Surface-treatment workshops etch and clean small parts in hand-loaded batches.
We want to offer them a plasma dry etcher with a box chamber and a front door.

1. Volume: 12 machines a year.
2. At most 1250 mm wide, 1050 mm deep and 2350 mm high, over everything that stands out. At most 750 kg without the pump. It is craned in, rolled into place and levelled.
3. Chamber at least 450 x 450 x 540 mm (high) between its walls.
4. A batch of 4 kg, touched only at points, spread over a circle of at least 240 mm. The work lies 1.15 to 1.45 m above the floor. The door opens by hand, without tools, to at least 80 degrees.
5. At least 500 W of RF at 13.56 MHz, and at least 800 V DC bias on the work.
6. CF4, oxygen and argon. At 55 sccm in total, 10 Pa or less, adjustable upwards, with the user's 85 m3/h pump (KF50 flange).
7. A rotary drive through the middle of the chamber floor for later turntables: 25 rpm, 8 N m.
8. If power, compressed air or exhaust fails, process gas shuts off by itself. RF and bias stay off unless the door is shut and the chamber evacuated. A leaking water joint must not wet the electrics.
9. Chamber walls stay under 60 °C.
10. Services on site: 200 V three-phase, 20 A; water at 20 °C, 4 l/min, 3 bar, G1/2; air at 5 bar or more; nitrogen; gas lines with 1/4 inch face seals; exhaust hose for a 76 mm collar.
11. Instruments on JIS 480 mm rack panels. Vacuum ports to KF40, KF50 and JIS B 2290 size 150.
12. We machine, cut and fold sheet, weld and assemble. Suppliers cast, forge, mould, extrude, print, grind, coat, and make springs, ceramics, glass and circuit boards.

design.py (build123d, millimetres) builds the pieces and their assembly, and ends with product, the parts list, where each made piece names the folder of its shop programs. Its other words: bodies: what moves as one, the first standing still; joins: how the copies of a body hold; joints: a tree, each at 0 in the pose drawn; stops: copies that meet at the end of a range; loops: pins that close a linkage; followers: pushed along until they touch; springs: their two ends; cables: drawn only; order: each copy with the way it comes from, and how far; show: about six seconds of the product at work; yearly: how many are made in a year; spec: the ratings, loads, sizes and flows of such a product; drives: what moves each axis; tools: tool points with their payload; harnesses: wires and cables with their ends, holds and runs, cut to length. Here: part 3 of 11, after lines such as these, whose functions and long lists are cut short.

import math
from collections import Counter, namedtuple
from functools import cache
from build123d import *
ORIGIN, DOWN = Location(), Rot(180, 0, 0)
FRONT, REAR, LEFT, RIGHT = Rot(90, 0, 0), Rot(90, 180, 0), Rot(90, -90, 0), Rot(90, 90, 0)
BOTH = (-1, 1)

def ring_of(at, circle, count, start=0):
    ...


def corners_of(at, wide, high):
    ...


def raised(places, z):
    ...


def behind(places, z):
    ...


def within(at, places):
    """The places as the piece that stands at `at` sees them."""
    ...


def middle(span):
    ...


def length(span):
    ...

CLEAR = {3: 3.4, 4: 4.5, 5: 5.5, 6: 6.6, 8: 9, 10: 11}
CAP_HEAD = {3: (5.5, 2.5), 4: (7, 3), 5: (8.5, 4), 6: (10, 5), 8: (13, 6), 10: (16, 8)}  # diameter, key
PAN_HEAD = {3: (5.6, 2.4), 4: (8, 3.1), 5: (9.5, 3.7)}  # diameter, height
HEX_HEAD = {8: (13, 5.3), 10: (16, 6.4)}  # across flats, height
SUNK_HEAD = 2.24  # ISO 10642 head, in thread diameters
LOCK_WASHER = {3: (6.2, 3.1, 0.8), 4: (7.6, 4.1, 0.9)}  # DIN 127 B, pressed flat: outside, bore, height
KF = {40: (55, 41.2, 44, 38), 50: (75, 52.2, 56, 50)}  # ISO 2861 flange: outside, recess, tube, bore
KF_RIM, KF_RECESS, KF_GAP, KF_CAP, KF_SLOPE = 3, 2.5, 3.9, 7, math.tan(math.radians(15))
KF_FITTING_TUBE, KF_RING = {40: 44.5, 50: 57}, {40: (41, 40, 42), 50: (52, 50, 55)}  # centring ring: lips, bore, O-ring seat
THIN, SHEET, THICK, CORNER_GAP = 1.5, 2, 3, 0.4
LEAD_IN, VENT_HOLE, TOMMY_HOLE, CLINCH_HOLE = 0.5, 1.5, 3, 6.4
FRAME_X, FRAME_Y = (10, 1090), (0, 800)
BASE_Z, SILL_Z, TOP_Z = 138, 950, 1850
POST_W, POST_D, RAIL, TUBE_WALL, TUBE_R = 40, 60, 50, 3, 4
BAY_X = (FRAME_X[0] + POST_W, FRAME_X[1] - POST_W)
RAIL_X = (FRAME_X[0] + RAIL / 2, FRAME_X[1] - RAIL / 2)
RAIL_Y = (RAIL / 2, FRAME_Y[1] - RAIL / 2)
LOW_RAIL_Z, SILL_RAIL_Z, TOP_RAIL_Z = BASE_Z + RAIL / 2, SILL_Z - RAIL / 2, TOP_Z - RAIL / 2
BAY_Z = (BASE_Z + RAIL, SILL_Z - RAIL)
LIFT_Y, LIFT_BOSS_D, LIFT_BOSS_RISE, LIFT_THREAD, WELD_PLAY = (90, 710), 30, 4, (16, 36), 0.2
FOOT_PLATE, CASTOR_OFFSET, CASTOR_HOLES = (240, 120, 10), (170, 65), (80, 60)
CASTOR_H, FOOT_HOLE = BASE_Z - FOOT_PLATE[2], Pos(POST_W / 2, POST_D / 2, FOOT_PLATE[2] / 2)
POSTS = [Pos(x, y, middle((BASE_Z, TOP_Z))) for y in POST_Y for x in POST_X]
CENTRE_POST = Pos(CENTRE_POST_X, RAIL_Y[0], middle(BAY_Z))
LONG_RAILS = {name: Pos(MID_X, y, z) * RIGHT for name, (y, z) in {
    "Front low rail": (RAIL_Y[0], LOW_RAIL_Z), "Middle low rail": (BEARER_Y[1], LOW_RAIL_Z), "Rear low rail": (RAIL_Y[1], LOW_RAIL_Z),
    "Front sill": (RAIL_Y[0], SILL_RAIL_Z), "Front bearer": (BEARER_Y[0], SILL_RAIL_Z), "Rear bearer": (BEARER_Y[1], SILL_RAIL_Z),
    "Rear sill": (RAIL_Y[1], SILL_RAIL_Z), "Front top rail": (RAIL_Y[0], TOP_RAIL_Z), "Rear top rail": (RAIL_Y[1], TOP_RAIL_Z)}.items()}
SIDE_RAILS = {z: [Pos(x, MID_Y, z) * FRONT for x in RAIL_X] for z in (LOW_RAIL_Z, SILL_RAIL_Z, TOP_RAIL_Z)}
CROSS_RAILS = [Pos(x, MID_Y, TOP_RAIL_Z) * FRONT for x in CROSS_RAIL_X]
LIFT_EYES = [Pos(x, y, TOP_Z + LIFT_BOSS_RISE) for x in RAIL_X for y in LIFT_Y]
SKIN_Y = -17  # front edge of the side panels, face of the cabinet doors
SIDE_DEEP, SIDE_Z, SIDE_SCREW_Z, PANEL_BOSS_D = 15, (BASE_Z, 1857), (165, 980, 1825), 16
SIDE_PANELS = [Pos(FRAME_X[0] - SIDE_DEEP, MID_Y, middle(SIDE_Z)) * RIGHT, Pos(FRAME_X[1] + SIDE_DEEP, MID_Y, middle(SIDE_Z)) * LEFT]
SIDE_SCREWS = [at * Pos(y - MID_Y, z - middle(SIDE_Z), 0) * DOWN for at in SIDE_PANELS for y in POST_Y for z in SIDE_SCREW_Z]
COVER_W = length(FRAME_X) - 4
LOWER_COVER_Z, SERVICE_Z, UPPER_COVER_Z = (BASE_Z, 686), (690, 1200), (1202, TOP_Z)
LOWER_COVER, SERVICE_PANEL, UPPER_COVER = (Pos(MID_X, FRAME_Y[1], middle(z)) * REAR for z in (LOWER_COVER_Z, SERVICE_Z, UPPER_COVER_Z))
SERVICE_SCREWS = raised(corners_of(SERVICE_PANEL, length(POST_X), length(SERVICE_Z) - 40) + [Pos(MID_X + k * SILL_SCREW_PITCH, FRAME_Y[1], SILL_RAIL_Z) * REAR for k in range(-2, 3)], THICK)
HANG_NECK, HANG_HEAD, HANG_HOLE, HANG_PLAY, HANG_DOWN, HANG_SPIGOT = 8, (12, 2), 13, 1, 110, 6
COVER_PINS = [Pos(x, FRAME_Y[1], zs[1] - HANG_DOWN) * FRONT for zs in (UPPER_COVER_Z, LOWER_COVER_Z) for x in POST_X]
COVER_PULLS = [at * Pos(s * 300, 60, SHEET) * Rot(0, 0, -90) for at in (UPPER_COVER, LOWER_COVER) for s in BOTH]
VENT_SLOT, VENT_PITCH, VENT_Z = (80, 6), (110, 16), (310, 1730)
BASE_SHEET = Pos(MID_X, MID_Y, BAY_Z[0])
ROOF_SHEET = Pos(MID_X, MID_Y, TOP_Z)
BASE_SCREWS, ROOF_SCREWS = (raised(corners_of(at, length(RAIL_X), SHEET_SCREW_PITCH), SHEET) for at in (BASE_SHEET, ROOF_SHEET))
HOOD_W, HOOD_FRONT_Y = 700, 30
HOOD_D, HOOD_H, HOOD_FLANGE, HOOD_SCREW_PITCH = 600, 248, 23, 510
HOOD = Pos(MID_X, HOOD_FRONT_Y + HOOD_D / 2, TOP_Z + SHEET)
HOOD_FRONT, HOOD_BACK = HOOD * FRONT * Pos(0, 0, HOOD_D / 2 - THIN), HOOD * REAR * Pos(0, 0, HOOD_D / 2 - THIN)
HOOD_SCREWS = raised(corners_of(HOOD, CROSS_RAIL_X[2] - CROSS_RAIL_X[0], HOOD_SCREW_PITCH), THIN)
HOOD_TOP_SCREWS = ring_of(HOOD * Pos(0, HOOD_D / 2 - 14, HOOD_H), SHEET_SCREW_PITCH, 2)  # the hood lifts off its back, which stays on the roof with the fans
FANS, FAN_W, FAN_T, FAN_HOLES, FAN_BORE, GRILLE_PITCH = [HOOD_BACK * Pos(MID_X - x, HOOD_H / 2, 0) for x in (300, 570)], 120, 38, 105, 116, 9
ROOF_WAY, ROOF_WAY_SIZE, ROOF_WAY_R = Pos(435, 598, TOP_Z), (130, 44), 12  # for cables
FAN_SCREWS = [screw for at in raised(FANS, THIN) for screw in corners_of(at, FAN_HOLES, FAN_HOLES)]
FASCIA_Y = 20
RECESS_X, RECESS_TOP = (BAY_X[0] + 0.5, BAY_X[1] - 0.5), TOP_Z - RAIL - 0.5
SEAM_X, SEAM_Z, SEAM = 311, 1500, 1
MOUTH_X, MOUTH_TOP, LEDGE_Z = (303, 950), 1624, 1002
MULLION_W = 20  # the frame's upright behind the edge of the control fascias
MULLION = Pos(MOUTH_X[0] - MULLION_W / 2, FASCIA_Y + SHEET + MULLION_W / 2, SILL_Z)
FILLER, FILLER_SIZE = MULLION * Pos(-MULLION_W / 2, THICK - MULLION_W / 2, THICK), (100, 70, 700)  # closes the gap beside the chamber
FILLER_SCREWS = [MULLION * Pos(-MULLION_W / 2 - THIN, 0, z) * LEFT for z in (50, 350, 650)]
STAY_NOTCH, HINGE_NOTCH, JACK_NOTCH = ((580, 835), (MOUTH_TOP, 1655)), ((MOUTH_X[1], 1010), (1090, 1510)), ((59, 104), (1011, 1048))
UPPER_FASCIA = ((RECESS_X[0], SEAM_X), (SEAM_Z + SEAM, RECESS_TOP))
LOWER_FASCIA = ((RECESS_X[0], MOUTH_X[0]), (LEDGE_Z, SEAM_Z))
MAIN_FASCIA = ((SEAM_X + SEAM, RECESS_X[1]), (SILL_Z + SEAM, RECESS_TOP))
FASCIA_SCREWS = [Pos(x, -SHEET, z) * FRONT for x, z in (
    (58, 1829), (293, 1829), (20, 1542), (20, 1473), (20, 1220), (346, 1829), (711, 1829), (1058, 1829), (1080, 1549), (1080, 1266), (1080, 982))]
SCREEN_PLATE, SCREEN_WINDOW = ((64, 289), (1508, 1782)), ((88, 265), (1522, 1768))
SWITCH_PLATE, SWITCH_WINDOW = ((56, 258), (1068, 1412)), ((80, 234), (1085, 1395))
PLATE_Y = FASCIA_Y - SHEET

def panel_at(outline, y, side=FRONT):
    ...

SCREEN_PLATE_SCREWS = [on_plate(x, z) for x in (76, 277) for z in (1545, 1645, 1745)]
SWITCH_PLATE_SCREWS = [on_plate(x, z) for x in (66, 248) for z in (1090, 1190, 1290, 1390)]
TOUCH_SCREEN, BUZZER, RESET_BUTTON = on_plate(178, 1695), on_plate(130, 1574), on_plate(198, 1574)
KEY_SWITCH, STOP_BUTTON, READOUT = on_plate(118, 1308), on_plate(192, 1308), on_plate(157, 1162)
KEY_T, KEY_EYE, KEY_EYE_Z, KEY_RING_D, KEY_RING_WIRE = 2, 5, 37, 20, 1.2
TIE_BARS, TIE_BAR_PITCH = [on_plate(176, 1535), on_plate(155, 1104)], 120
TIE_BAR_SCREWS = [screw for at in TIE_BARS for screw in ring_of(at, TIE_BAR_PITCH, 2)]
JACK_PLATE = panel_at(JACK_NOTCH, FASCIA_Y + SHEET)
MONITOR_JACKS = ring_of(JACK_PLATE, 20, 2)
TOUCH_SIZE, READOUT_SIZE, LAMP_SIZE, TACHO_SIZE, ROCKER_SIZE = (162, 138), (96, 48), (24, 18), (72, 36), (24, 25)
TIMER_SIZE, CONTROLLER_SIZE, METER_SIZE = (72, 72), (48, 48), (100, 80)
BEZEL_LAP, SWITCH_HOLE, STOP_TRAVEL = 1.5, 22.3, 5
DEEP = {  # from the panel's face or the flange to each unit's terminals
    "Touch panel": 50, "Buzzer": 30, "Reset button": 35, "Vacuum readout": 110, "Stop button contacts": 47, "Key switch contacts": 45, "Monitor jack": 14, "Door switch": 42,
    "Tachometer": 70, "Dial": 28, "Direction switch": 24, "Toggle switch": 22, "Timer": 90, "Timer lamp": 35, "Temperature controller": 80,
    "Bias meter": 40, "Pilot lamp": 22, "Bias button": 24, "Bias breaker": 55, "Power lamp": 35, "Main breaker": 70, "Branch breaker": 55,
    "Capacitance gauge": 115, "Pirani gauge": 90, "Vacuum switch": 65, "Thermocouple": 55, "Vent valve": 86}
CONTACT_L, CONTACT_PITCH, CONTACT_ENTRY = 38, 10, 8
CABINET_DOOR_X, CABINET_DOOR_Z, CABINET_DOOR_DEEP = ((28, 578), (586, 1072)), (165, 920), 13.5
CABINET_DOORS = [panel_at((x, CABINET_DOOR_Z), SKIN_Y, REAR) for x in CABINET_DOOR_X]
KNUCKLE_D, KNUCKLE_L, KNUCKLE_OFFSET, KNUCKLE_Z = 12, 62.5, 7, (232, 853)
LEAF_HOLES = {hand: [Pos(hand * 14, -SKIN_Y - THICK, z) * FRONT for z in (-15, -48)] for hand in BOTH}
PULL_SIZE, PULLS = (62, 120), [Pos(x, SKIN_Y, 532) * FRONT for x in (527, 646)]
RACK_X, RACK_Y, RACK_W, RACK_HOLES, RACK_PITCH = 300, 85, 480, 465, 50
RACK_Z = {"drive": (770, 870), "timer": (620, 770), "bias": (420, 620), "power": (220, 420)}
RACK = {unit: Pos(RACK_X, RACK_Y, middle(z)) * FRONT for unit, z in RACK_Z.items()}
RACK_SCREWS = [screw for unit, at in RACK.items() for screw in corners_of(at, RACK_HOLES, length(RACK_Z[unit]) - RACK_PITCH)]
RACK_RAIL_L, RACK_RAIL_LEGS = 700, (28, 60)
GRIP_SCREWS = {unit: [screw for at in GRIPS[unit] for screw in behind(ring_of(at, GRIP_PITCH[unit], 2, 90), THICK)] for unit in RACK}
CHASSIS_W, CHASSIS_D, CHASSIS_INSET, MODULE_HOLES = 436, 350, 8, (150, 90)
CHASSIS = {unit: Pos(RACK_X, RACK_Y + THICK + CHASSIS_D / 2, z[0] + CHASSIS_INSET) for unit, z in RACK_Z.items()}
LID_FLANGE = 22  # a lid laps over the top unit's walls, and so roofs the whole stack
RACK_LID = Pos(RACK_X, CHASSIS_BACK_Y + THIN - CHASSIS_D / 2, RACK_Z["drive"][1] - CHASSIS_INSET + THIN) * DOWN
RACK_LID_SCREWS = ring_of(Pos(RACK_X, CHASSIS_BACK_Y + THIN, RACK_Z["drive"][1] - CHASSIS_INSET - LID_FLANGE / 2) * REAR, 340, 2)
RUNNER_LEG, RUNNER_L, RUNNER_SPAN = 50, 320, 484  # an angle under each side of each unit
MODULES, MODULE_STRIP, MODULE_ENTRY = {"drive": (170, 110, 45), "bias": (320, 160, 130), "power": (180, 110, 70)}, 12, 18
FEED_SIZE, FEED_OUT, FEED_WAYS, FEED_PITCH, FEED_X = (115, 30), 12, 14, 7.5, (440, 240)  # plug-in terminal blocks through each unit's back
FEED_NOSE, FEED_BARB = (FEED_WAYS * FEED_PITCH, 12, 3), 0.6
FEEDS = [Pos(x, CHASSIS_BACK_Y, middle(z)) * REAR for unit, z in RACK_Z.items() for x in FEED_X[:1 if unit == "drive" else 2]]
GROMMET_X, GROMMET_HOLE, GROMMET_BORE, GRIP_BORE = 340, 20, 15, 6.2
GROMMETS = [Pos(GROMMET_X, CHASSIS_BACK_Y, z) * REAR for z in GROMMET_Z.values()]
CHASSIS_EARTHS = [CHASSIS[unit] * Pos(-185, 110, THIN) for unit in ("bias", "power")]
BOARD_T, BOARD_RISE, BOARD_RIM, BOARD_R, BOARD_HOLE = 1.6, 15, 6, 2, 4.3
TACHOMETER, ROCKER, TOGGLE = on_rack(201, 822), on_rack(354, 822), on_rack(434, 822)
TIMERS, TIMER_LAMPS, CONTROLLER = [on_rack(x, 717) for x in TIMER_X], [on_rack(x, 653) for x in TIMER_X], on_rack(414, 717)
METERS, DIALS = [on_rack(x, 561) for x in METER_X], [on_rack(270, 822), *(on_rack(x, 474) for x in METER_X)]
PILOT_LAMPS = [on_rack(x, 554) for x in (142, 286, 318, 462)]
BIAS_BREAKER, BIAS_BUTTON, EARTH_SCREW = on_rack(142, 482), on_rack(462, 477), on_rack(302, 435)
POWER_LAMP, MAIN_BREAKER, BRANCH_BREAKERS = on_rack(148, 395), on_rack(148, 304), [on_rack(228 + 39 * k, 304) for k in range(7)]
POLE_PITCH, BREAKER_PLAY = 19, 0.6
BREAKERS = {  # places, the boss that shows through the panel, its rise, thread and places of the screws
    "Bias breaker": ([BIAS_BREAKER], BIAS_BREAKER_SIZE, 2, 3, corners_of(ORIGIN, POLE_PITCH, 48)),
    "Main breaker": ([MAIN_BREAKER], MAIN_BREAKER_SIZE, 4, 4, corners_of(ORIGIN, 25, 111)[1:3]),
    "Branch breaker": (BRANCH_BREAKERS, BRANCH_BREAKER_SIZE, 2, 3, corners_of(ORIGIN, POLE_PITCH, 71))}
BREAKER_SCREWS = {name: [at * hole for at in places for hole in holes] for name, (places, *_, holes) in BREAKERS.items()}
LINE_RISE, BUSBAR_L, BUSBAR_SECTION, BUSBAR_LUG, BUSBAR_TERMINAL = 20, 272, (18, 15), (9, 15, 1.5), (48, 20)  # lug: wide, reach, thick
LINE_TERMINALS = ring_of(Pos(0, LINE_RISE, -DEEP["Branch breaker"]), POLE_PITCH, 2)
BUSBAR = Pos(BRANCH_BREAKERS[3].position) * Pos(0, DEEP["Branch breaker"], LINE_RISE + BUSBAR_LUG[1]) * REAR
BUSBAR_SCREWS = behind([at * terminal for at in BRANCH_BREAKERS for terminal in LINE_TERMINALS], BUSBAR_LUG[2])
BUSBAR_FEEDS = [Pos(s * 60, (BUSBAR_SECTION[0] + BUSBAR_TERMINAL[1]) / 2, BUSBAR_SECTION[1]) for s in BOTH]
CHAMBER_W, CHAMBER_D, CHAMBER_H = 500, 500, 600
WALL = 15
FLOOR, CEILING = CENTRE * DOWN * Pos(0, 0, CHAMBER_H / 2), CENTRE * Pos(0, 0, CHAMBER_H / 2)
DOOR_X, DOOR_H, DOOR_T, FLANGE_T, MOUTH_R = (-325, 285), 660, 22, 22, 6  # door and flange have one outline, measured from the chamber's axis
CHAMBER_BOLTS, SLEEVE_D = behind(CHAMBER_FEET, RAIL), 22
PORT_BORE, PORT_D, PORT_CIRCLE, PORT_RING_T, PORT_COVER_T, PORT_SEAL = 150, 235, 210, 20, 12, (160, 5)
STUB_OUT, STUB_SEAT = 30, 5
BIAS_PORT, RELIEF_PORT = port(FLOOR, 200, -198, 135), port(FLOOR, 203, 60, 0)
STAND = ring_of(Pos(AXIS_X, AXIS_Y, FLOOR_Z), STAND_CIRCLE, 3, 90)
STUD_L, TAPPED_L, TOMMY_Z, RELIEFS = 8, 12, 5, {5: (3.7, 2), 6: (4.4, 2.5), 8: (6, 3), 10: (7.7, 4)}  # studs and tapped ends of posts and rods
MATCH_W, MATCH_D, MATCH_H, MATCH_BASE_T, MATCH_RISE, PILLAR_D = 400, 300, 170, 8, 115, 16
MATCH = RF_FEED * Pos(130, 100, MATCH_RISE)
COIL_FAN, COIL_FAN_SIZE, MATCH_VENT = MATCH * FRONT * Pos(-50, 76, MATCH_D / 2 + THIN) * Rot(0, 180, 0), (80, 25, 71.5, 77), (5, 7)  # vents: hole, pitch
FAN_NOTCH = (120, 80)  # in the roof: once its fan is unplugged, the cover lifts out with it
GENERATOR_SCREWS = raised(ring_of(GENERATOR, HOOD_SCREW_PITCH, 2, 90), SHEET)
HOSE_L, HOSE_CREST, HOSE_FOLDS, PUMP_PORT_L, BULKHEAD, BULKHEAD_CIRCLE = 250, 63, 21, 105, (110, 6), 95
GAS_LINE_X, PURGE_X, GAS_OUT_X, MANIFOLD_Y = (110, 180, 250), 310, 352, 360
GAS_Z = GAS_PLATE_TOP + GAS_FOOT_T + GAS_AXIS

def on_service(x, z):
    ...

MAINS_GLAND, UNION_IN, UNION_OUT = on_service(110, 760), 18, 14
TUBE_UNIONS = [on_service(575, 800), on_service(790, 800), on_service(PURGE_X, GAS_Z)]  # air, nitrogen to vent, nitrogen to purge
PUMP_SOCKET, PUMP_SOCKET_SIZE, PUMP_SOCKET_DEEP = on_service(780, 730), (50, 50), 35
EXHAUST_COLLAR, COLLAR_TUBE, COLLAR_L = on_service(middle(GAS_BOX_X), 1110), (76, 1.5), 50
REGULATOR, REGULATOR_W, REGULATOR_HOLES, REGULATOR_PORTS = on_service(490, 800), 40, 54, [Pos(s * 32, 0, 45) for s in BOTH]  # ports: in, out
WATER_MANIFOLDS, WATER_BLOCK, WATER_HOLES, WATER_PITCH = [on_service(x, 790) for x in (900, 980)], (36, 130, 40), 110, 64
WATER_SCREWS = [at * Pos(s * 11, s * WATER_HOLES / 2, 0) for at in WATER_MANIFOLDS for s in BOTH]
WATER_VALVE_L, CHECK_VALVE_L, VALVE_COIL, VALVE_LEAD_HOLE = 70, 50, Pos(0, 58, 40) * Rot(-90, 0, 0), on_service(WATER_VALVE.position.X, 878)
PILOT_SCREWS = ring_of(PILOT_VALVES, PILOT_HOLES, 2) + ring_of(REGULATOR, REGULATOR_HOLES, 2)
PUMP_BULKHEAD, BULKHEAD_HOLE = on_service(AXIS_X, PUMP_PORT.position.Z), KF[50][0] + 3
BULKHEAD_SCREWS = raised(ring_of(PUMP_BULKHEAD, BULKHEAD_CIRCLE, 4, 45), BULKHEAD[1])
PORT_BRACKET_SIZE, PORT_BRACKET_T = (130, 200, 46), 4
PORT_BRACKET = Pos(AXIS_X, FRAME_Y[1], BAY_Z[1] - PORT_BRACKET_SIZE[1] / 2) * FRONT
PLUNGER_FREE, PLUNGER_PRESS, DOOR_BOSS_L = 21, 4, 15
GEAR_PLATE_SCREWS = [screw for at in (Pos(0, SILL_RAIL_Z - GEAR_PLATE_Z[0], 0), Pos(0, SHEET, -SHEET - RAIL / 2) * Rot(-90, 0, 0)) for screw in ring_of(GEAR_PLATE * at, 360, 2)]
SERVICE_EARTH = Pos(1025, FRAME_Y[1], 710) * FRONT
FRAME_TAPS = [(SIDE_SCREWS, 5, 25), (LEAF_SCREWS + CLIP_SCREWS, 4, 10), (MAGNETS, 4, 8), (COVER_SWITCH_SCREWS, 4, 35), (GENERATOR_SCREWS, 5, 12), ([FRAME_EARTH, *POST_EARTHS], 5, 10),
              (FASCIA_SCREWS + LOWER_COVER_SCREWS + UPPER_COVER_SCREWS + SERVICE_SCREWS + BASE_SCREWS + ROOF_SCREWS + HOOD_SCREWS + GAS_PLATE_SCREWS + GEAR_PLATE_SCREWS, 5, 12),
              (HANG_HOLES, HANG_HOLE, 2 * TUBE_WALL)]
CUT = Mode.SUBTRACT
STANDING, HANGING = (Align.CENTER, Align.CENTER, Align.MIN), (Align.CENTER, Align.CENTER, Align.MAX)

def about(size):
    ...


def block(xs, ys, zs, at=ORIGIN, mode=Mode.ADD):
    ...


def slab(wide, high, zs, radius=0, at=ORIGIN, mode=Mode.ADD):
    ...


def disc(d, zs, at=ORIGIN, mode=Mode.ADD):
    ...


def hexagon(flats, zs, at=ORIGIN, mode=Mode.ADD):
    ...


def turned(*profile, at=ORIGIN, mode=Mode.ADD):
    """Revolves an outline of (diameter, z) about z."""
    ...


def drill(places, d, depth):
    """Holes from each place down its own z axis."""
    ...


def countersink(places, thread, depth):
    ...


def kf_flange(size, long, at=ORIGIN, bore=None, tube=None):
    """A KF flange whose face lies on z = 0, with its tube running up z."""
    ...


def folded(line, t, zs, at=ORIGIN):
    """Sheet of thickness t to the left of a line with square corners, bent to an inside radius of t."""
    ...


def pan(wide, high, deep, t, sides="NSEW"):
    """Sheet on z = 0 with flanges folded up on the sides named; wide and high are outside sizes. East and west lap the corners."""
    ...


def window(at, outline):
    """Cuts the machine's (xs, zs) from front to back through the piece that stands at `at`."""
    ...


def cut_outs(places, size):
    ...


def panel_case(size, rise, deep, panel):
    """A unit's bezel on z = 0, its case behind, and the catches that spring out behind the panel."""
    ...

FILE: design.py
# ======== Standard parts ========
@cache
def make_cap_screw(d, long):
    head, key = CAP_HEAD[d]
    with BuildPart() as screw:
        turned((0, -long), (d, -long), (d, 0), (head, 0), (head, 0.9 * d), (head - 0.2 * d, d), (0, d))
        hexagon(key, (d / 2, d), mode=CUT)
    return screw.part


@cache
def make_pan_screw(d, long):
    head, high = PAN_HEAD[d]
    with BuildPart() as screw:
        turned((0, -long), (d, -long), (d, 0), (head, 0), (head, 0.45 * high), (0.6 * head, high), (0, high))
        for turn in (0, 90):
            slab(0.5 * head, 0.2 * d, (high / 2, high), at=Rot(0, 0, turn), mode=CUT)
    return screw.part


@cache
def make_sunk_screw(d, long):
    with BuildPart() as screw:
        turned((0, -long), (d, -long), (d, (1 - SUNK_HEAD) * d / 2), (SUNK_HEAD * d, 0), (0, 0))
        hexagon(0.6 * d, (-0.4 * d, 0), mode=CUT)
    return screw.part


@cache
def make_hex_bolt(d, long):
    with BuildPart() as bolt:
        disc(d, (-long, 0))
        hexagon(HEX_HEAD[d][0], (0, HEX_HEAD[d][1]))
    return bolt.part


@cache
def make_set_screw(d, long):
    with BuildPart() as screw:
        turned((0, -long), (0.7 * d, -long), (d, 0.15 * d - long), (d, 0), (0, 0))
        hexagon(d / 2, (-d / 2, 0), mode=CUT)
    return screw.part


def vented(screw):
    """Drilled along its axis, so that its blind hole traps no gas."""
    with BuildPart() as drilled:
        add(screw)
        disc(1, about(60), mode=CUT)
    return drilled.part


def make_nut(d, flats, high):
    with BuildPart() as nut:
        hexagon(flats, (0, high))
        disc(d, (0, high), mode=CUT)
    return nut.part


def make_lock_nut():
    with BuildPart() as nut:
        hexagon(10, (0, 5.2))
        turned((0, 5.2), (9.4, 5.2), (8, 7), (0, 7))
        disc(6, (0, 7), mode=CUT)
    return nut.part


def make_ring(outside, bore, high):
    """A washer, sleeve or bearing ring; a pin or a pane if it has no bore."""
    with BuildPart() as ring:
        turned((bore, 0), (outside, 0), (outside, high), (bore, high))
    return ring.part


def make_dowel(d, long):
    """Tight in a reamed hole."""
    with BuildPart() as pin:
        disc(d + 0.02, (0, long))
        chamfer(pin.edges().filter_by(GeomType.CIRCLE), d / 10)
    return pin.part


def make_o_ring(bore, cord):
    with BuildPart() as ring:
        Torus((bore + cord) / 2, cord / 2)
    return ring.part


def make_clip(groove, outside, t, mouth):
    with BuildPart() as clip:
        turned((groove, 0), (outside, 0), (outside, t), (groove, t))
        block((0, outside), about(mouth), (0, t), mode=CUT)
    return clip.part


def make_lock_washer(d):
    outside, bore, t = LOCK_WASHER[d]
    return make_clip(bore, outside, t, 0.3)


def make_circlip():
    with BuildPart() as clip:
        with BuildSketch():
            with Locations((0, 0.52)):
                Circle(11.58)
            with Locations((0, -10)):
                Rectangle(11.6, 8)  # lugs
            Circle(13.5, mode=Mode.INTERSECT)
            Circle(9.5, mode=CUT)
            Rectangle(3.6, 14, align=(Align.CENTER, Align.MAX), mode=CUT)
            with Locations((-3.8, -10.85), (3.8, -10.85)):
                Circle(1, mode=CUT)
        extrude(amount=1.2)
    return clip.part


def make_centring_ring(size):
    lip, bore, seat = KF_RING[size]
    with BuildPart() as ring:
        turned((bore, -4), (lip, -4), (lip, -KF_GAP / 2), (seat, -KF_GAP / 2), (seat, KF_GAP / 2), (lip, KF_GAP / 2), (lip, 4), (bore, 4))
    return ring.part


def make_kf_seal(size):
    with BuildPart() as seal:
        with BuildSketch(Plane.XZ), Locations((KF_RING[size][2] / 2 + 2.8, 0)):
            RectangleRounded(5.6, KF_GAP, 0.4 * KF_GAP)  # a 5 mm cord, squeezed between the flanges
        revolve(axis=Axis.Z)
    return seal.part


def make_kf_blank(size):
    tube = KF_FITTING_TUBE[size]
    with BuildPart() as blank:
        kf_flange(size, KF_RIM + KF_SLOPE * (KF[size][0] - tube) / 2 + 0.5, bore=0, tube=tube)
    return blank.part


def make_kf_jaw(size):
    """One of a clamp's two like halves; their knuckles lie one on the other."""
    flange = KF[size][0]
    bore, root, outside = KF_FITTING_TUBE[size] + 3, flange + 4, flange + 15
    half = {d: KF_GAP / 2 + KF_RIM + KF_SLOPE * (flange - d) / 2 for d in (bore, root)}
    knuckle = Pos(-outside / 2 - 4, 0, 0)
    with BuildPart() as jaw:
        turned((bore, -8), (outside, -8), (outside, 8), (bore, 8), (bore, half[bore]), (root, half[root]), (root, -half[root]), (bore, -half[bore]))
        block((outside / 2 - 3, outside / 2 + 14), about(18), about(16))  # lug
        block(about(2 * outside), (-outside, 1), about(16), mode=CUT)
        disc(12.4, (-8, 0), knuckle, CUT)
        disc(12, (0, 8), knuckle)
        disc(6.4, about(18), Pos(outside / 2 + 8, 0, 0) * FRONT, CUT)
    return jaw.part


def make_kf_bolt():
    with BuildPart() as bolt:
        turned((0, -22), (10, -22), (10, -18), (6, -18), (6, 16), (0, 16))
    return bolt.part


def make_kf_nut():
    with BuildPart() as nut:
        disc(11, (0, 8))
        slab(3, 26, (4, 14))  # wings
        disc(6, (0, 14), mode=CUT)
    return nut.part


# ======== Frame ========
def make_tube(at, wide, deep, long, through=()):
    """A frame member along z, tapped for each screw that ends inside it; through: (places, diameter)."""
    with BuildPart() as tube:
        slab(wide, deep, about(long), TUBE_R)
        slab(wide - 2 * TUBE_WALL, deep - 2 * TUBE_WALL, about(long), TUBE_R - TUBE_WALL, mode=CUT)
        for screws, thread, reach in FRAME_TAPS:
            for screw in within(at, screws):
                tip = (screw * Pos(0, 0, -reach)).position
                if abs(tip.X) < wide / 2 and abs(tip.Y) < deep / 2 and abs(tip.Z) < long / 2:
                    drill([screw], thread, reach)
        if through:
            drill(within(at, through[0]), through[1], 2 * RAIL)
    return tube.part


def make_post(k):
    return make_tube(POSTS[k], POST_W, POST_D, TOP_Z - BASE_Z)


def make_centre_post():
    return make_tube(CENTRE_POST, RAIL, RAIL, length(BAY_Z))


def make_long_rail(name):
    """The outer ones lie between the posts, the others between the side rails."""
    at = LONG_RAILS[name]
    long = length(BAY_X) if round(at.position.Y) in RAIL_Y else length(RAIL_X) - RAIL
    return make_tube(at, RAIL, RAIL, long, (CHAMBER_BOLTS, SLEEVE_D) if "bearer" in name else ())


def make_port_bracket():
    with BuildPart() as bracket:
        pan(*PORT_BRACKET_SIZE, PORT_BRACKET_T, "EW")
        drill(within(PORT_BRACKET, [PUMP_BULKHEAD]), BULKHEAD_HOLE, THICK + PORT_BRACKET_T)
        drill(within(PORT_BRACKET, BULKHEAD_SCREWS), 5, BULKHEAD[1] + THICK + PORT_BRACKET_T)
    return bracket.part


def make_side_rail(z):
    return make_tube(SIDE_RAILS[z][0], RAIL, RAIL, length(FRAME_Y) - 2 * POST_D, (LIFT_EYES, LIFT_BOSS_D) if z == TOP_RAIL_Z else ())


def make_cross_rail():
    return make_tube(CROSS_RAILS[0], RAIL, RAIL, length(FRAME_Y) - 2 * RAIL)


def make_rack_rail():
    with BuildPart() as rail:
        folded([(RACK_RAIL_LEGS[0], THICK), (0, THICK), (0, THICK - RACK_RAIL_LEGS[1])], THICK, about(RACK_RAIL_L))
        drill([Pos(RACK_X - BAY_X[0] - RACK_HOLES / 2, 0, k * RACK_PITCH) * FRONT for k in range(-6, 7)], 5, THICK)
    return rail.part


def make_rack_runner():
    with BuildPart() as runner:
        block((0, RUNNER_LEG), (0, THICK), about(RUNNER_L))
        block((0, THICK), (0, RUNNER_LEG), about(RUNNER_L))
    return runner.part


def make_lifting_boss():
    with BuildPart() as boss:
        disc(LIFT_BOSS_D - WELD_PLAY, (-2 * LIFT_BOSS_RISE - RAIL, 0))
        chamfer(boss.edges().filter_by(GeomType.CIRCLE), 1)
        drill([ORIGIN], *LIFT_THREAD)
    return boss.part


def make_bearer_sleeve():
    with BuildPart() as sleeve:
        disc(SLEEVE_D - WELD_PLAY, (0, RAIL))
        chamfer(sleeve.edges().filter_by(GeomType.CIRCLE), 1.5)  # for the welds, which are ground flush
        disc(CLEAR[10], (0, RAIL), mode=CUT)
    return sleeve.part


def make_mullion():
    with BuildPart() as mullion:
        slab(MULLION_W, MULLION_W, (0, TOP_Z - RAIL - SILL_Z), SHEET + 0.5)
        slab(MULLION_W - 2 * SHEET, MULLION_W - 2 * SHEET, (0, TOP_Z), 0.5, mode=CUT)
        drill(within(MULLION, FILLER_SCREWS), 4, MULLION_W / 2)
    return mullion.part


def make_foot_plate():
    wide, deep, t = FOOT_PLATE
    with BuildPart() as plate:
        slab(wide, deep, about(t), TUBE_R, Pos(wide / 2, deep / 2))
        drill([FOOT_HOLE], 16, t)
        drill(corners_of(Pos(*CASTOR_OFFSET, t / 2), *CASTOR_HOLES), 8, t)
    return plate.part


CASTOR_AXLE = Pos(0, 38, 50 - CASTOR_H) * RIGHT


def make_castor_fork():
    with BuildPart() as fork:
        slab(100, 85, (-THICK, 0), 8)
        drill(corners_of(ORIGIN, *CASTOR_HOLES), CLEAR[8], THICK)
        disc(72, (-22, -THICK))
        with BuildSketch(Plane.YZ.offset(22), Plane.YZ.offset(-25)):
            Polygon((-24, -22), (28, -90), (50, -90), (50, -68), (24, -22), align=None)
        extrude(amount=THICK)
        disc(12, about(56), CASTOR_AXLE)
    return fork.part


def make_castor_wheel():
    with BuildPart() as wheel:
        turned((12.1, -21.9), (30, -21.9), (34, -20), (94, -20), (100, -17), (100, 17), (94, 20), (34, 20), (30, 21.9), (12.1, 21.9))
    return wheel.part


def make_levelling_foot():
    with BuildPart() as foot:
        turned((0, 0), (80, 0), (80, 8), (30, 26), (16, 30), (16, 165), (0, 165))
        hexagon(24, (30, 39))
    return foot.part


def make_eye_bolt():
    with BuildPart() as eye:
        turned((0, -27), (16, -27), (16, 0), (35, 0), (35, 6), (24, 12), (0, 12))
        with Locations(Pos(0, 0, 33) * FRONT):
            Torus(24.5, 7)
    return eye.part


# ======== Panels ========
def make_side_panel():
    with BuildPart() as panel:
        pan(length(FRAME_Y) - 2 * SKIN_Y, length(SIDE_Z), SIDE_DEEP, SHEET)
        drill(within(SIDE_PANELS[0], SIDE_SCREWS[:6]), CLEAR[6], SHEET)
    return panel.part


def make_panel_boss():
    return make_ring(PANEL_BOSS_D, CLEAR[6], SIDE_DEEP - SHEET)


def make_hanging_pin(stand_off, spigot=0):
    (head, t), neck = HANG_HEAD, stand_off + TUBE_WALL + HANG_PLAY
    with BuildPart() as pin:
        turned((0, 0), (HANG_NECK, 0), (HANG_NECK, neck), (head, neck), (head, neck + t), (0, neck + t))
        if spigot:
            disc(HANG_SPIGOT, (-spigot, 0))  # plug-welded from outside, and ground flush
    return pin.part


def make_door_boss():
    return make_ring(PANEL_BOSS_D, 0, DOOR_BOSS_L)


def make_rear_cover(at, zs, screws, vent_z):
    with BuildPart() as cover:
        with BuildSketch():
            RectangleRounded(COVER_W, length(zs), THICK)
            with Locations((0, vent_z - middle(zs))), GridLocations(*VENT_PITCH, 6, 6):
                SlotOverall(*VENT_SLOT, mode=CUT)
        extrude(amount=SHEET)
        drill(within(at, screws), CLEAR[6], SHEET)
        drill(within(at, COVER_PINS), HANG_SPIGOT, SHEET)
        cut_outs(within(at, COVER_PULLS), PULL_SIZE)
    return cover.part

def make_service_panel():
    with BuildPart() as panel:
        slab(COVER_W, length(SERVICE_Z), (0, THICK), THICK)
        for places, d in ((SERVICE_SCREWS, CLEAR[6]), ([*WATER_SCREWS, *PILOT_SCREWS, SERVICE_EARTH], CLEAR[5]), (raised(BULKHEAD_SCREWS, -BULKHEAD[1]), CLEAR[8]),
                          ([PUMP_BULKHEAD], BULKHEAD_HOLE), ([MAINS_GLAND], 25.3), (TUBE_UNIONS, 14.3),
                          ([*WATER_MANIFOLDS, REGULATOR], 30), ([on_service(x, GAS_Z) for x in GAS_LINE_X], 15),
                          ([EXHAUST_COLLAR], COLLAR_TUBE[0] - 4), ([VALVE_LEAD_HOLE], GROMMET_HOLE)):
            drill(within(SERVICE_PANEL, places), d, THICK)
        cut_outs(within(SERVICE_PANEL, [PUMP_SOCKET]), PUMP_SOCKET_SIZE)
    return panel.part


def make_base_sheet():
    with BuildPart() as sheet:
        slab(length(FRAME_X) - 4, length(FRAME_Y) - 2 * POST_D - 4, (0, SHEET), THICK)
        drill(within(BASE_SHEET, BASE_SCREWS + GEAR_PLATE_SCREWS[2:]), CLEAR[6], 2 * SHEET)
    return sheet.part


def make_roof_sheet():
    with BuildPart() as sheet:
        slab(length(FRAME_X) - 1, length(FRAME_Y) - 1, (0, SHEET), THICK)
        slab(MATCH_W + 16, MATCH_D + 24, (0, MATCH_H), 10, ROOF_SHEET.inverse() * MATCH, CUT)
        slab(*FAN_NOTCH, (0, MATCH_H), 10, ROOF_SHEET.inverse() * Pos(COIL_FAN.position), CUT)
        slab(*ROOF_WAY_SIZE, (0, SHEET), ROOF_WAY_R, ROOF_SHEET.inverse() * ROOF_WAY, CUT)
        drill(within(ROOF_SHEET, ROOF_SCREWS + HOOD_SCREWS + GENERATOR_SCREWS), CLEAR[6], 2 * SHEET)
        drill(within(ROOF_SHEET, LIFT_EYES), LIFT_BOSS_D + 8, LIFT_BOSS_RISE)
    return sheet.part


def make_hood():
    half, rim = HOOD_W / 2 - THIN, HOOD_W / 2 + HOOD_FLANGE
    with BuildPart() as hood:
        folded([(-rim, 0), (-half, 0), (-half, HOOD_H - THIN), (half, HOOD_H - THIN), (half, 0), (rim, 0)], THIN, about(HOOD_D), FRONT)
        drill(within(HOOD, HOOD_SCREWS + HOOD_TOP_SCREWS), CLEAR[6], THIN)
    return hood.part


def make_hood_front():
    with BuildPart() as front:
        slab(HOOD_W - 2 * THIN, HOOD_H - THIN, (0, THIN), THIN, Pos(0, (HOOD_H - THIN) / 2))
    return front.part


def make_hood_back():
    top = HOOD_H - 2 * THIN
    with BuildPart() as back:
        folded([(0, HOOD_FLANGE), (0, 0), (top, 0), (top, -HOOD_FLANGE)], THIN, about(HOOD_W - 4 * THIN), RIGHT)
        with BuildSketch(*map(Plane, within(HOOD_BACK, FANS))):
            for y in range(-5 * GRILLE_PITCH, 6 * GRILLE_PITCH, GRILLE_PITCH):
                with Locations((0, y)):
                    SlotOverall(round(math.sqrt(FAN_BORE**2 - 4 * y**2)), VENT_SLOT[1])
        extrude(amount=THIN, mode=CUT)
        drill(within(HOOD_BACK, FAN_SCREWS), CLEAR[4], THIN)
        drill(within(HOOD_BACK, HOOD_TOP_SCREWS), CLINCH_HOLE, 2 * THIN)
    return back.part


def make_fan(wide, t, holes, bore):
    hub = round(0.45 * wide)
    with BuildPart() as fan:
        slab(wide, wide, (-t, 0), wide / 20)
        turned((hub, -t), (bore, -t), (bore, 0), (hub, 0), mode=CUT)
        with Locations(*[at * Rot(35, 0, 0) for at in ring_of(Pos(0, 0, -t / 2), (hub + bore) / 2 - 2, 7)]):
            Box((bore - hub) / 2 + 3, round(0.58 * t), 1.5)
        drill(corners_of(ORIGIN, holes, holes), 4, t)
    return fan.part


def make_edge_trim():
    with BuildPart() as trim:
        for more, zs in ((4, (-1.5, 0)), (0, (0, SHEET)), (4, (SHEET, SHEET + 1.5))):
            slab(*(size + 2 * more for size in ROOF_WAY_SIZE), zs, ROOF_WAY_R + more)
        slab(*(size - 4 for size in ROOF_WAY_SIZE), about(4 * SHEET), ROOF_WAY_R - 2, mode=CUT)
    return trim.part


def tray_at(outline):
    return panel_at(outline, FASCIA_Y + SHEET)


def make_fascia(outline, sides, windows, screws=()):
    with BuildPart() as tray:
        pan(length(outline[0]), length(outline[1]), FASCIA_Y + SHEET, SHEET, sides)
        for opening in windows:
            window(tray_at(outline), opening)
        if screws:
            drill(within(tray_at(outline), screws), CLINCH_HOLE, 2 * SHEET)
    return tray.part


def make_upper_fascia():
    return make_fascia(UPPER_FASCIA, "WN", [SCREEN_WINDOW, (MOUTH_X, (SILL_Z, MOUTH_TOP))], SCREEN_PLATE_SCREWS)


def make_lower_fascia():
    return make_fascia(LOWER_FASCIA, "WS", [SWITCH_WINDOW, JACK_NOTCH], SWITCH_PLATE_SCREWS)


def make_main_fascia():
    return make_fascia(MAIN_FASCIA, "EN", [(MOUTH_X, (SILL_Z, MOUTH_TOP)), STAY_NOTCH, HINGE_NOTCH])


def make_border(outline, xs, zs, recess_bottom):
    at = panel_at(outline, 0)
    with BuildPart() as border:
        block(xs, (-SHEET, 0), zs, at.inverse())
        window(at, ((RECESS_X[0] + SHEET, RECESS_X[1] - SHEET), (recess_bottom, RECESS_TOP - SHEET)))
        drill(within(at, FASCIA_SCREWS), CLEAR[6], SHEET)
    return border.part


def make_upper_border():
    return make_border(UPPER_FASCIA, (FRAME_X[0] + SEAM, SEAM_X), (SEAM_Z + SEAM, TOP_Z + SHEET), SILL_Z)


def make_lower_border():
    return make_border(LOWER_FASCIA, (FRAME_X[0] + SEAM, MOUTH_X[0]), (SILL_Z + SEAM, SEAM_Z), LEDGE_Z + SHEET)


def make_main_border():
    return make_border(MAIN_FASCIA, (SEAM_X + SEAM, FRAME_X[1] - SEAM), (SILL_Z + SEAM, TOP_Z + SHEET), SILL_Z)


def make_filler_panel():
    wide, deep, high = FILLER_SIZE
    with BuildPart() as filler:
        folded([(0, 0), (0, deep), (wide, deep)], THIN, (0, high))
        drill(within(FILLER, FILLER_SCREWS), CLEAR[4], THIN)
    return filler.part


def make_clinch_nut():
    with BuildPart() as nut:
        turned((5, -0.9), (CLINCH_HOLE, -0.9), (CLINCH_HOLE, 0), (8.7, 0), (8.7, 2), (5, 2))
    return nut.part


def make_control_plate(at, size, t, holes, units):
    """A flat plate with its face on z = 0; holes: (places, diameter); units: (places, bezel)."""
    with BuildPart() as plate:
        slab(*size, (-t, 0), 2)
        for places, d in holes:
            drill(within(at, places), d, t)
        for places, bezel in units:
            cut_outs(within(at, places), bezel)
    return plate.part


def make_screen_plate():
    holes = [(SCREEN_PLATE_SCREWS, CLEAR[5]), (TIE_BAR_SCREWS[:2], CLEAR[3]), ([BUZZER], 16.2)]
    return make_control_plate(panel_at(SCREEN_PLATE, PLATE_Y), map(length, SCREEN_PLATE), SHEET, holes, [([TOUCH_SCREEN], TOUCH_SIZE), ([RESET_BUTTON], LAMP_SIZE)])


def make_switch_plate():
    at = panel_at(SWITCH_PLATE, PLATE_Y)
    holes = [(SWITCH_PLATE_SCREWS, CLEAR[5]), (TIE_BAR_SCREWS[2:], CLEAR[3]), ([KEY_SWITCH, STOP_BUTTON], SWITCH_HOLE)]
    with BuildPart() as plate:
        add(make_control_plate(at, map(length, SWITCH_PLATE), SHEET, holes, [([READOUT], READOUT_SIZE)]))
        block(about(3.2), (0, 12.95), (-SHEET, 0), at.inverse() * KEY_SWITCH, CUT)  # IEC 60947-5-1 notch
    return plate.part


def make_jack_plate():
    return make_control_plate(JACK_PLATE, [length(span) + 8 for span in JACK_NOTCH], SHEET, [(MONITOR_JACKS, 8.2)], [])


def make_tie_bar():
    with BuildPart() as bar:
        slab(TIE_BAR_PITCH + 10, 10, (-12, 0))
        slab(TIE_BAR_PITCH - 10, 10, (-8, 0), mode=CUT)
        drill(ring_of(ORIGIN, TIE_BAR_PITCH, 2), 3, 12)
    return bar.part


def make_cabinet_door(k):
    with BuildPart() as door:
        pan(length(CABINET_DOOR_X[k]), length(CABINET_DOOR_Z), CABINET_DOOR_DEEP, THIN)
        cut_outs(within(CABINET_DOORS[k], [PULLS[k]]), PULL_SIZE)
    return door.part


def make_flush_pull(panel):
    with BuildPart() as pull:
        panel_case(PULL_SIZE, THIN, 15, panel)
        slab(PULL_SIZE[0] - 12, PULL_SIZE[1] - 12, (-13, THIN), 3, mode=CUT)
        block((-PULL_SIZE[0] / 2 + 5, -8), about(PULL_SIZE[1] - 10), (-0.5, THIN))  # finger lip
    return pull.part


def make_hinge_foot(hand):
    with BuildPart() as half:
        turned((0, -KNUCKLE_L), (KNUCKLE_D, -KNUCKLE_L), (KNUCKLE_D, 0), (6, 0), (6, 20), (0, 20))
        block(about(6), (0, -SKIN_Y), (-KNUCKLE_L, -1))
        block((0, hand * 24), (-SKIN_Y - THICK, -SKIN_Y), (-KNUCKLE_L, -1))
        countersink(LEAF_HOLES[hand], 4, THICK)
    return half.part


def make_hinge_flag(hand):
    with BuildPart() as half:
        turned((6.1, 0), (KNUCKLE_D, 0), (KNUCKLE_D, KNUCKLE_L), (0, KNUCKLE_L), (0, 22), (6.1, 22))
        block((hand * 4, hand * KNUCKLE_OFFSET), (0, CABINET_DOOR_DEEP - 0.5), (0, KNUCKLE_L))
    return half.part


def make_door_magnet():
    with BuildPart() as magnet:
        turned((0, -8), (4, -8), (4, 0), (13, 0), (13, -SKIN_Y - THIN), (0, -SKIN_Y - THIN))
    return magnet.part


# ======== Rack units ========
def make_rack_panel(unit, holes, units, breakers=()):
    """A row of breakers shares one window."""
    holes = [(RACK_SCREWS, CLEAR[6]), (GRIP_SCREWS[unit], CLEAR[4]), *holes]
    with BuildPart() as panel:
        add(make_control_plate(RACK[unit], (RACK_W, length(RACK_Z[unit]) - SEAM), THICK, holes, units))
        for name in breakers:
            places, boss, _, thread, _ = BREAKERS[name]
            wide, high = (size + BREAKER_PLAY for size in boss)
            row = places[-1].position.X - places[0].position.X
            block((-wide / 2, row + wide / 2), about(high), (-THICK, 0), RACK[unit].inverse() * places[0], CUT)
            drill(within(RACK[unit], BREAKER_SCREWS[name]), CLEAR[thread], THICK)
    return panel.part


def make_drive_panel():
    return make_rack_panel("drive", [([DIALS[0], TOGGLE], 8.2)], [([TACHOMETER], TACHO_SIZE), ([ROCKER], ROCKER_SIZE)])


def make_timer_panel():
    return make_rack_panel("timer", [], [(TIMERS, TIMER_SIZE), (TIMER_LAMPS, LAMP_SIZE), ([CONTROLLER], CONTROLLER_SIZE)])


def make_bias_panel():
    return make_rack_panel("bias", [([*DIALS[1:], *PILOT_LAMPS, BIAS_BUTTON], 8.2), ([EARTH_SCREW], 3)], [(METERS, METER_SIZE)], ["Bias breaker"])


def make_power_panel():
    return make_rack_panel("power", [], [([POWER_LAMP], LAMP_SIZE)], ["Main breaker", "Branch breaker"])


def make_chassis(unit):
    with BuildPart() as chassis:
        pan(CHASSIS_W, CHASSIS_D, length(RACK_Z[unit]) - 2 * CHASSIS_INSET, THIN, "WEN")
        drill(corners_of(Pos(0, 0, THIN), *MODULE_HOLES), CLEAR[4], THIN)
        drill(within(CHASSIS[unit], CHASSIS_EARTHS), CLEAR[5], THIN)
        drill(within(CHASSIS[unit], GROMMETS), GROMMET_HOLE, THIN)
        cut_outs(within(CHASSIS[unit], FEEDS), FEED_SIZE)
        if unit == "drive":
            block(about(CHASSIS_W), about(4 * THIN), (0, 2 * THIN), CHASSIS[unit].inverse() * RACK_LID * Pos(0, -CHASSIS_D / 2), CUT)  # room for the lid's bend
            drill(within(CHASSIS[unit], raised(RACK_LID_SCREWS, -THIN)), CLINCH_HOLE, THIN)
    return chassis.part


def make_rack_lid():
    with BuildPart() as lid:
        pan(CHASSIS_W + 4 * THIN, CHASSIS_D, LID_FLANGE, THIN, "SEW")
        drill(within(RACK_LID, RACK_LID_SCREWS), CLEAR[6], THIN)
    return lid.part


def feed_entries(side):
    with Locations((0, 0, side * FEED_OUT)), GridLocations(FEED_PITCH, 0, FEED_WAYS, 1):
        Box(4.5, 4.5, 16, mode=CUT)


def make_feed_block():
    wide, high, deep = FEED_NOSE
    with BuildPart() as feed:
        panel_case(FEED_SIZE, SHEET, FEED_OUT, THIN)
        feed_entries(-1)
        slab(wide + 0.2, high + 0.2, (-deep, SHEET), mode=CUT)
        slab(wide / 2 + 1, high + 2 * FEED_BARB + 0.2, (-deep, 0), mode=CUT)  # for the plug's latches
    return feed.part


def make_feed_plug():
    """It unlatches and pulls off with its wires before the unit is drawn out."""
    wide, high, deep = FEED_NOSE
    with BuildPart() as plug:
        slab(wide + 2, 18, (SHEET, FEED_OUT), 1)
        slab(wide, high, (-deep, SHEET))
        with BuildSketch(Plane.YZ):
            Polygon((-high / 2, -deep), (high / 2, -deep), (high / 2 + FEED_BARB, 0), (-high / 2 - FEED_BARB, 0), align=None)
        extrude(amount=wide / 4, both=True)
        feed_entries(1)
    return plug.part


def make_busbar():
    """Three bars in one sleeve; their lugs take the phases in turn."""
    (high, deep), (wide, rise) = BUSBAR_SECTION, BUSBAR_TERMINAL
    with BuildPart() as bar:
        slab(BUSBAR_L, high, (0, deep))
        for at in within(BUSBAR, BUSBAR_SCREWS):
            slab(BUSBAR_LUG[0], BUSBAR_LUG[1], (0, BUSBAR_LUG[2]), at=Pos(at.position.X, at.position.Y + 3))
        drill(within(BUSBAR, BUSBAR_SCREWS), CLEAR[4], BUSBAR_LUG[2])
        for at in BUSBAR_FEEDS:
            slab(wide, rise, (-deep, 0), at=at)
            with Locations(at), GridLocations(wide / 3, 0, 3, 1):
                Box(6, 6, 16, mode=CUT)  # wire entries
    return bar.part


def make_grommet(bore, t=THIN):
    d = GROMMET_HOLE
    with BuildPart() as grommet:
        turned((bore, 2.5), (d + 3, 2.5), (d + 6, 0), (d, 0), (d, -t), (d + 3, -t), (d - 1, -t - 2.5), (bore, -t - 2.5))
    return grommet.part


def make_rack_grip(pitch):
    with BuildPart() as grip:
        slab(pitch + 9, 76, about(12), 8, RIGHT)
        slab(pitch - 9, 62, about(12), 3, RIGHT, CUT)
        split(bisect_by=Plane.XY)
        drill(ring_of(DOWN, pitch, 2, 90), 4, 10)
    return grip.part


def make_module(wide, deep, high):
    with BuildPart() as module:
        slab(wide, deep, (0, high), 3)
        with Locations((0, 0, high)), GridLocations(wide / 12, 0, 10, 1):
            Box(wide / 30, 0.7 * deep, 4, mode=CUT)  # vents
        block(about(wide - 20), (0, MODULE_STRIP), about(16), Pos(0, deep / 2, MODULE_ENTRY))  # terminals
        drill(corners_of(DOWN, *MODULE_HOLES), 4, 10)
    return module.part


def make_board(holes):
    with BuildPart() as board:
        slab(holes[0] + 2 * BOARD_RIM, holes[1] + 2 * BOARD_RIM, (0, BOARD_T), BOARD_R)
        drill(corners_of(DOWN, *holes), BOARD_HOLE, BOARD_T)
    return board.part


# ======== Panel units ========
# Displays: wide, high, x, y on the bezel
TOUCH_GLASS, READOUT_GLASS, TACHO_GLASS = (120, 94, 0, 2), (58, 38, -15, 0), (60, 22, 0, 2)
TIMER_GLASS, CONTROLLER_GLASS, METER_GLASS = (58, 18, -3, 13), (40, 26, 0, 7), (98, 51, 0, 13.5)
# Rows of keys, lenses and levers: count, pitch, x, y, wide, high, rise
LENS, READOUT_KEYS, ROCKER_KEYS = [(1, 0, 0, 0, 20, 14, 2)], [(1, 0, 31, 0, 18, 20, 1)], [(2, 9, 0, 0, 8, 18, 4)]
TIMER_KEYS, CONTROLLER_KEYS = [(5, 12, 0, -7, 9, 8, 1), (5, 12, 0, -20, 9, 8, 1)], [(4, 10, 0, -15, 8, 6, 1)]
BREAKER_KEYS, MAIN_BREAKER_KEYS = [(2, 18, 0, 3, 8, 7, 12)], [(1, 0, 0, 0, 16, 12, 14)]


def key_rows(keys, rise):
    for count, pitch, x, y, *key in keys:
        with Locations((x, y, rise)), GridLocations(pitch, 0, count, 1):
            Box(*key, align=STANDING)


def make_instrument(size, rise, deep, panel, glass=None, keys=()):
    with BuildPart() as unit:
        panel_case(size, rise, deep, panel)
        if glass:
            slab(*glass[:2], (rise - 2, rise), at=Pos(*glass[2:]), mode=CUT)
        key_rows(keys, rise)
    return unit.part


def make_breaker(name, levers):
    """Its case is screwed to the back of a rack panel, whose face lies on z = 0."""
    _, boss, rise, thread, holes = BREAKERS[name]
    with BuildPart() as breaker:
        slab(boss[0], 2 * holes[-1].position.Y + 4 * thread, (-DEEP[name], -THICK))
        slab(*boss, (-THICK, rise), 1.5)
        key_rows(levers, rise)
        drill(holes, thread, THICK + 8)
        if name == "Branch breaker":
            drill(behind(LINE_TERMINALS, 0), 4, 8)
    return breaker.part


def make_display(glass, rise):
    with BuildPart() as display:
        slab(*glass[:2], (rise - 2, rise - 0.5), at=Pos(*glass[2:]))
    return display.part


def make_meter_dial(rise):
    pivot = Pos(0, -18, rise - 0.5)
    with BuildPart() as dial:
        add(make_display(METER_GLASS, rise))
        with Locations(*[pivot * Rot(0, 0, angle) * Pos(0, 48, 0) for angle in range(-45, 46, 9)]):
            Box(0.8, 6, 0.6, mode=CUT)
        block(about(0.8), (10, 48), (0, 0.4), pivot * Rot(0, 0, 49))  # needle
    return dial.part


def make_round_unit(thread, deep, *front):
    """A lamp, jack, button or dial on a threaded bush; front: its outline before the panel."""
    with BuildPart() as unit:
        turned((0, -deep), (thread, -deep), (thread, 0), *front, (0, front[-1][1]))
    return unit.part


def make_stop_barrel():
    with BuildPart() as barrel:
        turned((0, -13), (22, -13), (22, 0), (29.5, 0), (29.5, 11), (0, 11))
        fillet(barrel.edges().group_by(Axis.Z)[-1], 1.2)
        disc(18.3, (5, 11), mode=CUT)
    return barrel.part


def make_key_barrel():
    with BuildPart() as barrel:
        turned((0, -2), (16, -2), (16, -16), (22, -16), (22, -13), (21, -13), (21, -12), (22, -12), (22, 0), (30, 0), (30, 7.5), (27, 9), (19.3, 9), (19.3, 2), (0, 2))
        block(about(3), (10.3, 12.7), (-1.6, 0))  # lug against turning
    return barrel.part


def make_ring_nut(d, high):
    zs = (-SHEET - high, -SHEET)
    with BuildPart() as nut:
        disc(d, zs)
        disc(22, zs, mode=CUT)
        drill(ring_of(Pos(0, 0, zs[1]), 29.1, 12), 2.7, high)
    return nut.part


def contact_blocks(count, zs):
    with Locations((0, 0, zs[0])), GridLocations(CONTACT_PITCH, 0, count, 1):
        Box(CONTACT_PITCH - 0.3, CONTACT_L, length(zs), align=STANDING)
        with Locations(*[(0, s * CONTACT_L / 2, CONTACT_ENTRY) for s in BOTH]):
            Box(4.5, 10, 4.5, mode=CUT)  # wire entries
        with GridLocations(0, CONTACT_L - 10, 1, 2):
            Cylinder(3.25, 2, align=STANDING, mode=CUT)  # terminal screws


def make_stop_contacts():
    with BuildPart() as contacts:
        slab(29.5, 29.5, (-19, -13), 2)
        contact_blocks(2, (-DEEP["Stop button contacts"], -19))
    return contacts.part


def make_key_contacts():
    with BuildPart() as contacts:
        slab(30, 34, (-20, -12))
        turned((0, -16), (22.1, -16), (22.1, -13), (21.1, -13), (21.9, -12), (0, -12), mode=CUT)
        contact_blocks(1, (-DEEP["Key switch contacts"], -20))
    return contacts.part


def make_stop_head():
    with BuildPart() as head:
        disc(18, (STOP_TRAVEL + 5.2, 20))
        disc(40, (20, 39))
        fillet(head.edges().group_by(Axis.Z)[-1], 9.5)
    return head.part


def make_spare_key():
    with BuildPart() as key:
        slab(KEY_T, 8, (2, 30))
        slab(24, 20, about(KEY_T), 7, Pos(0, 0, 32) * RIGHT)
        disc(KEY_EYE, about(KEY_T), Pos(0, 0, KEY_EYE_Z) * RIGHT, CUT)
    return key.part


def make_key():
    """In the lock's cylinder, which turns with it."""
    with BuildPart() as key:
        turned((0, 2), (19, 2), (19, 9.9), (17.8, 10.5), (0, 10.5))
        add(make_spare_key())
    return key.part


# ======== Chamber ========
WALL_Y = (FLANGE_T - CHAMBER_D / 2, CHAMBER_D / 2)  # from the flange's back to the rear wall


def stub_seats(at, ports, size):
    drill(within(at, ports), KF[size][2], STUB_OUT + STUB_SEAT)
    drill(within(at, ports), KF[size][3], STUB_OUT + WALL)


def make_chamber_floor():
    with BuildPart() as wall:
        block(about(CHAMBER_W + 2 * WALL), (-WALL_Y[1] - WALL, -WALL_Y[0]), (0, WALL))
        disc(PORT_BORE, (0, WALL), mode=CUT)
        stub_seats(FLOOR, [BIAS_PORT, RELIEF_PORT], 40)
        drill(within(FLOOR, STAND), 5, STUD_L + 2)
    return wall.part
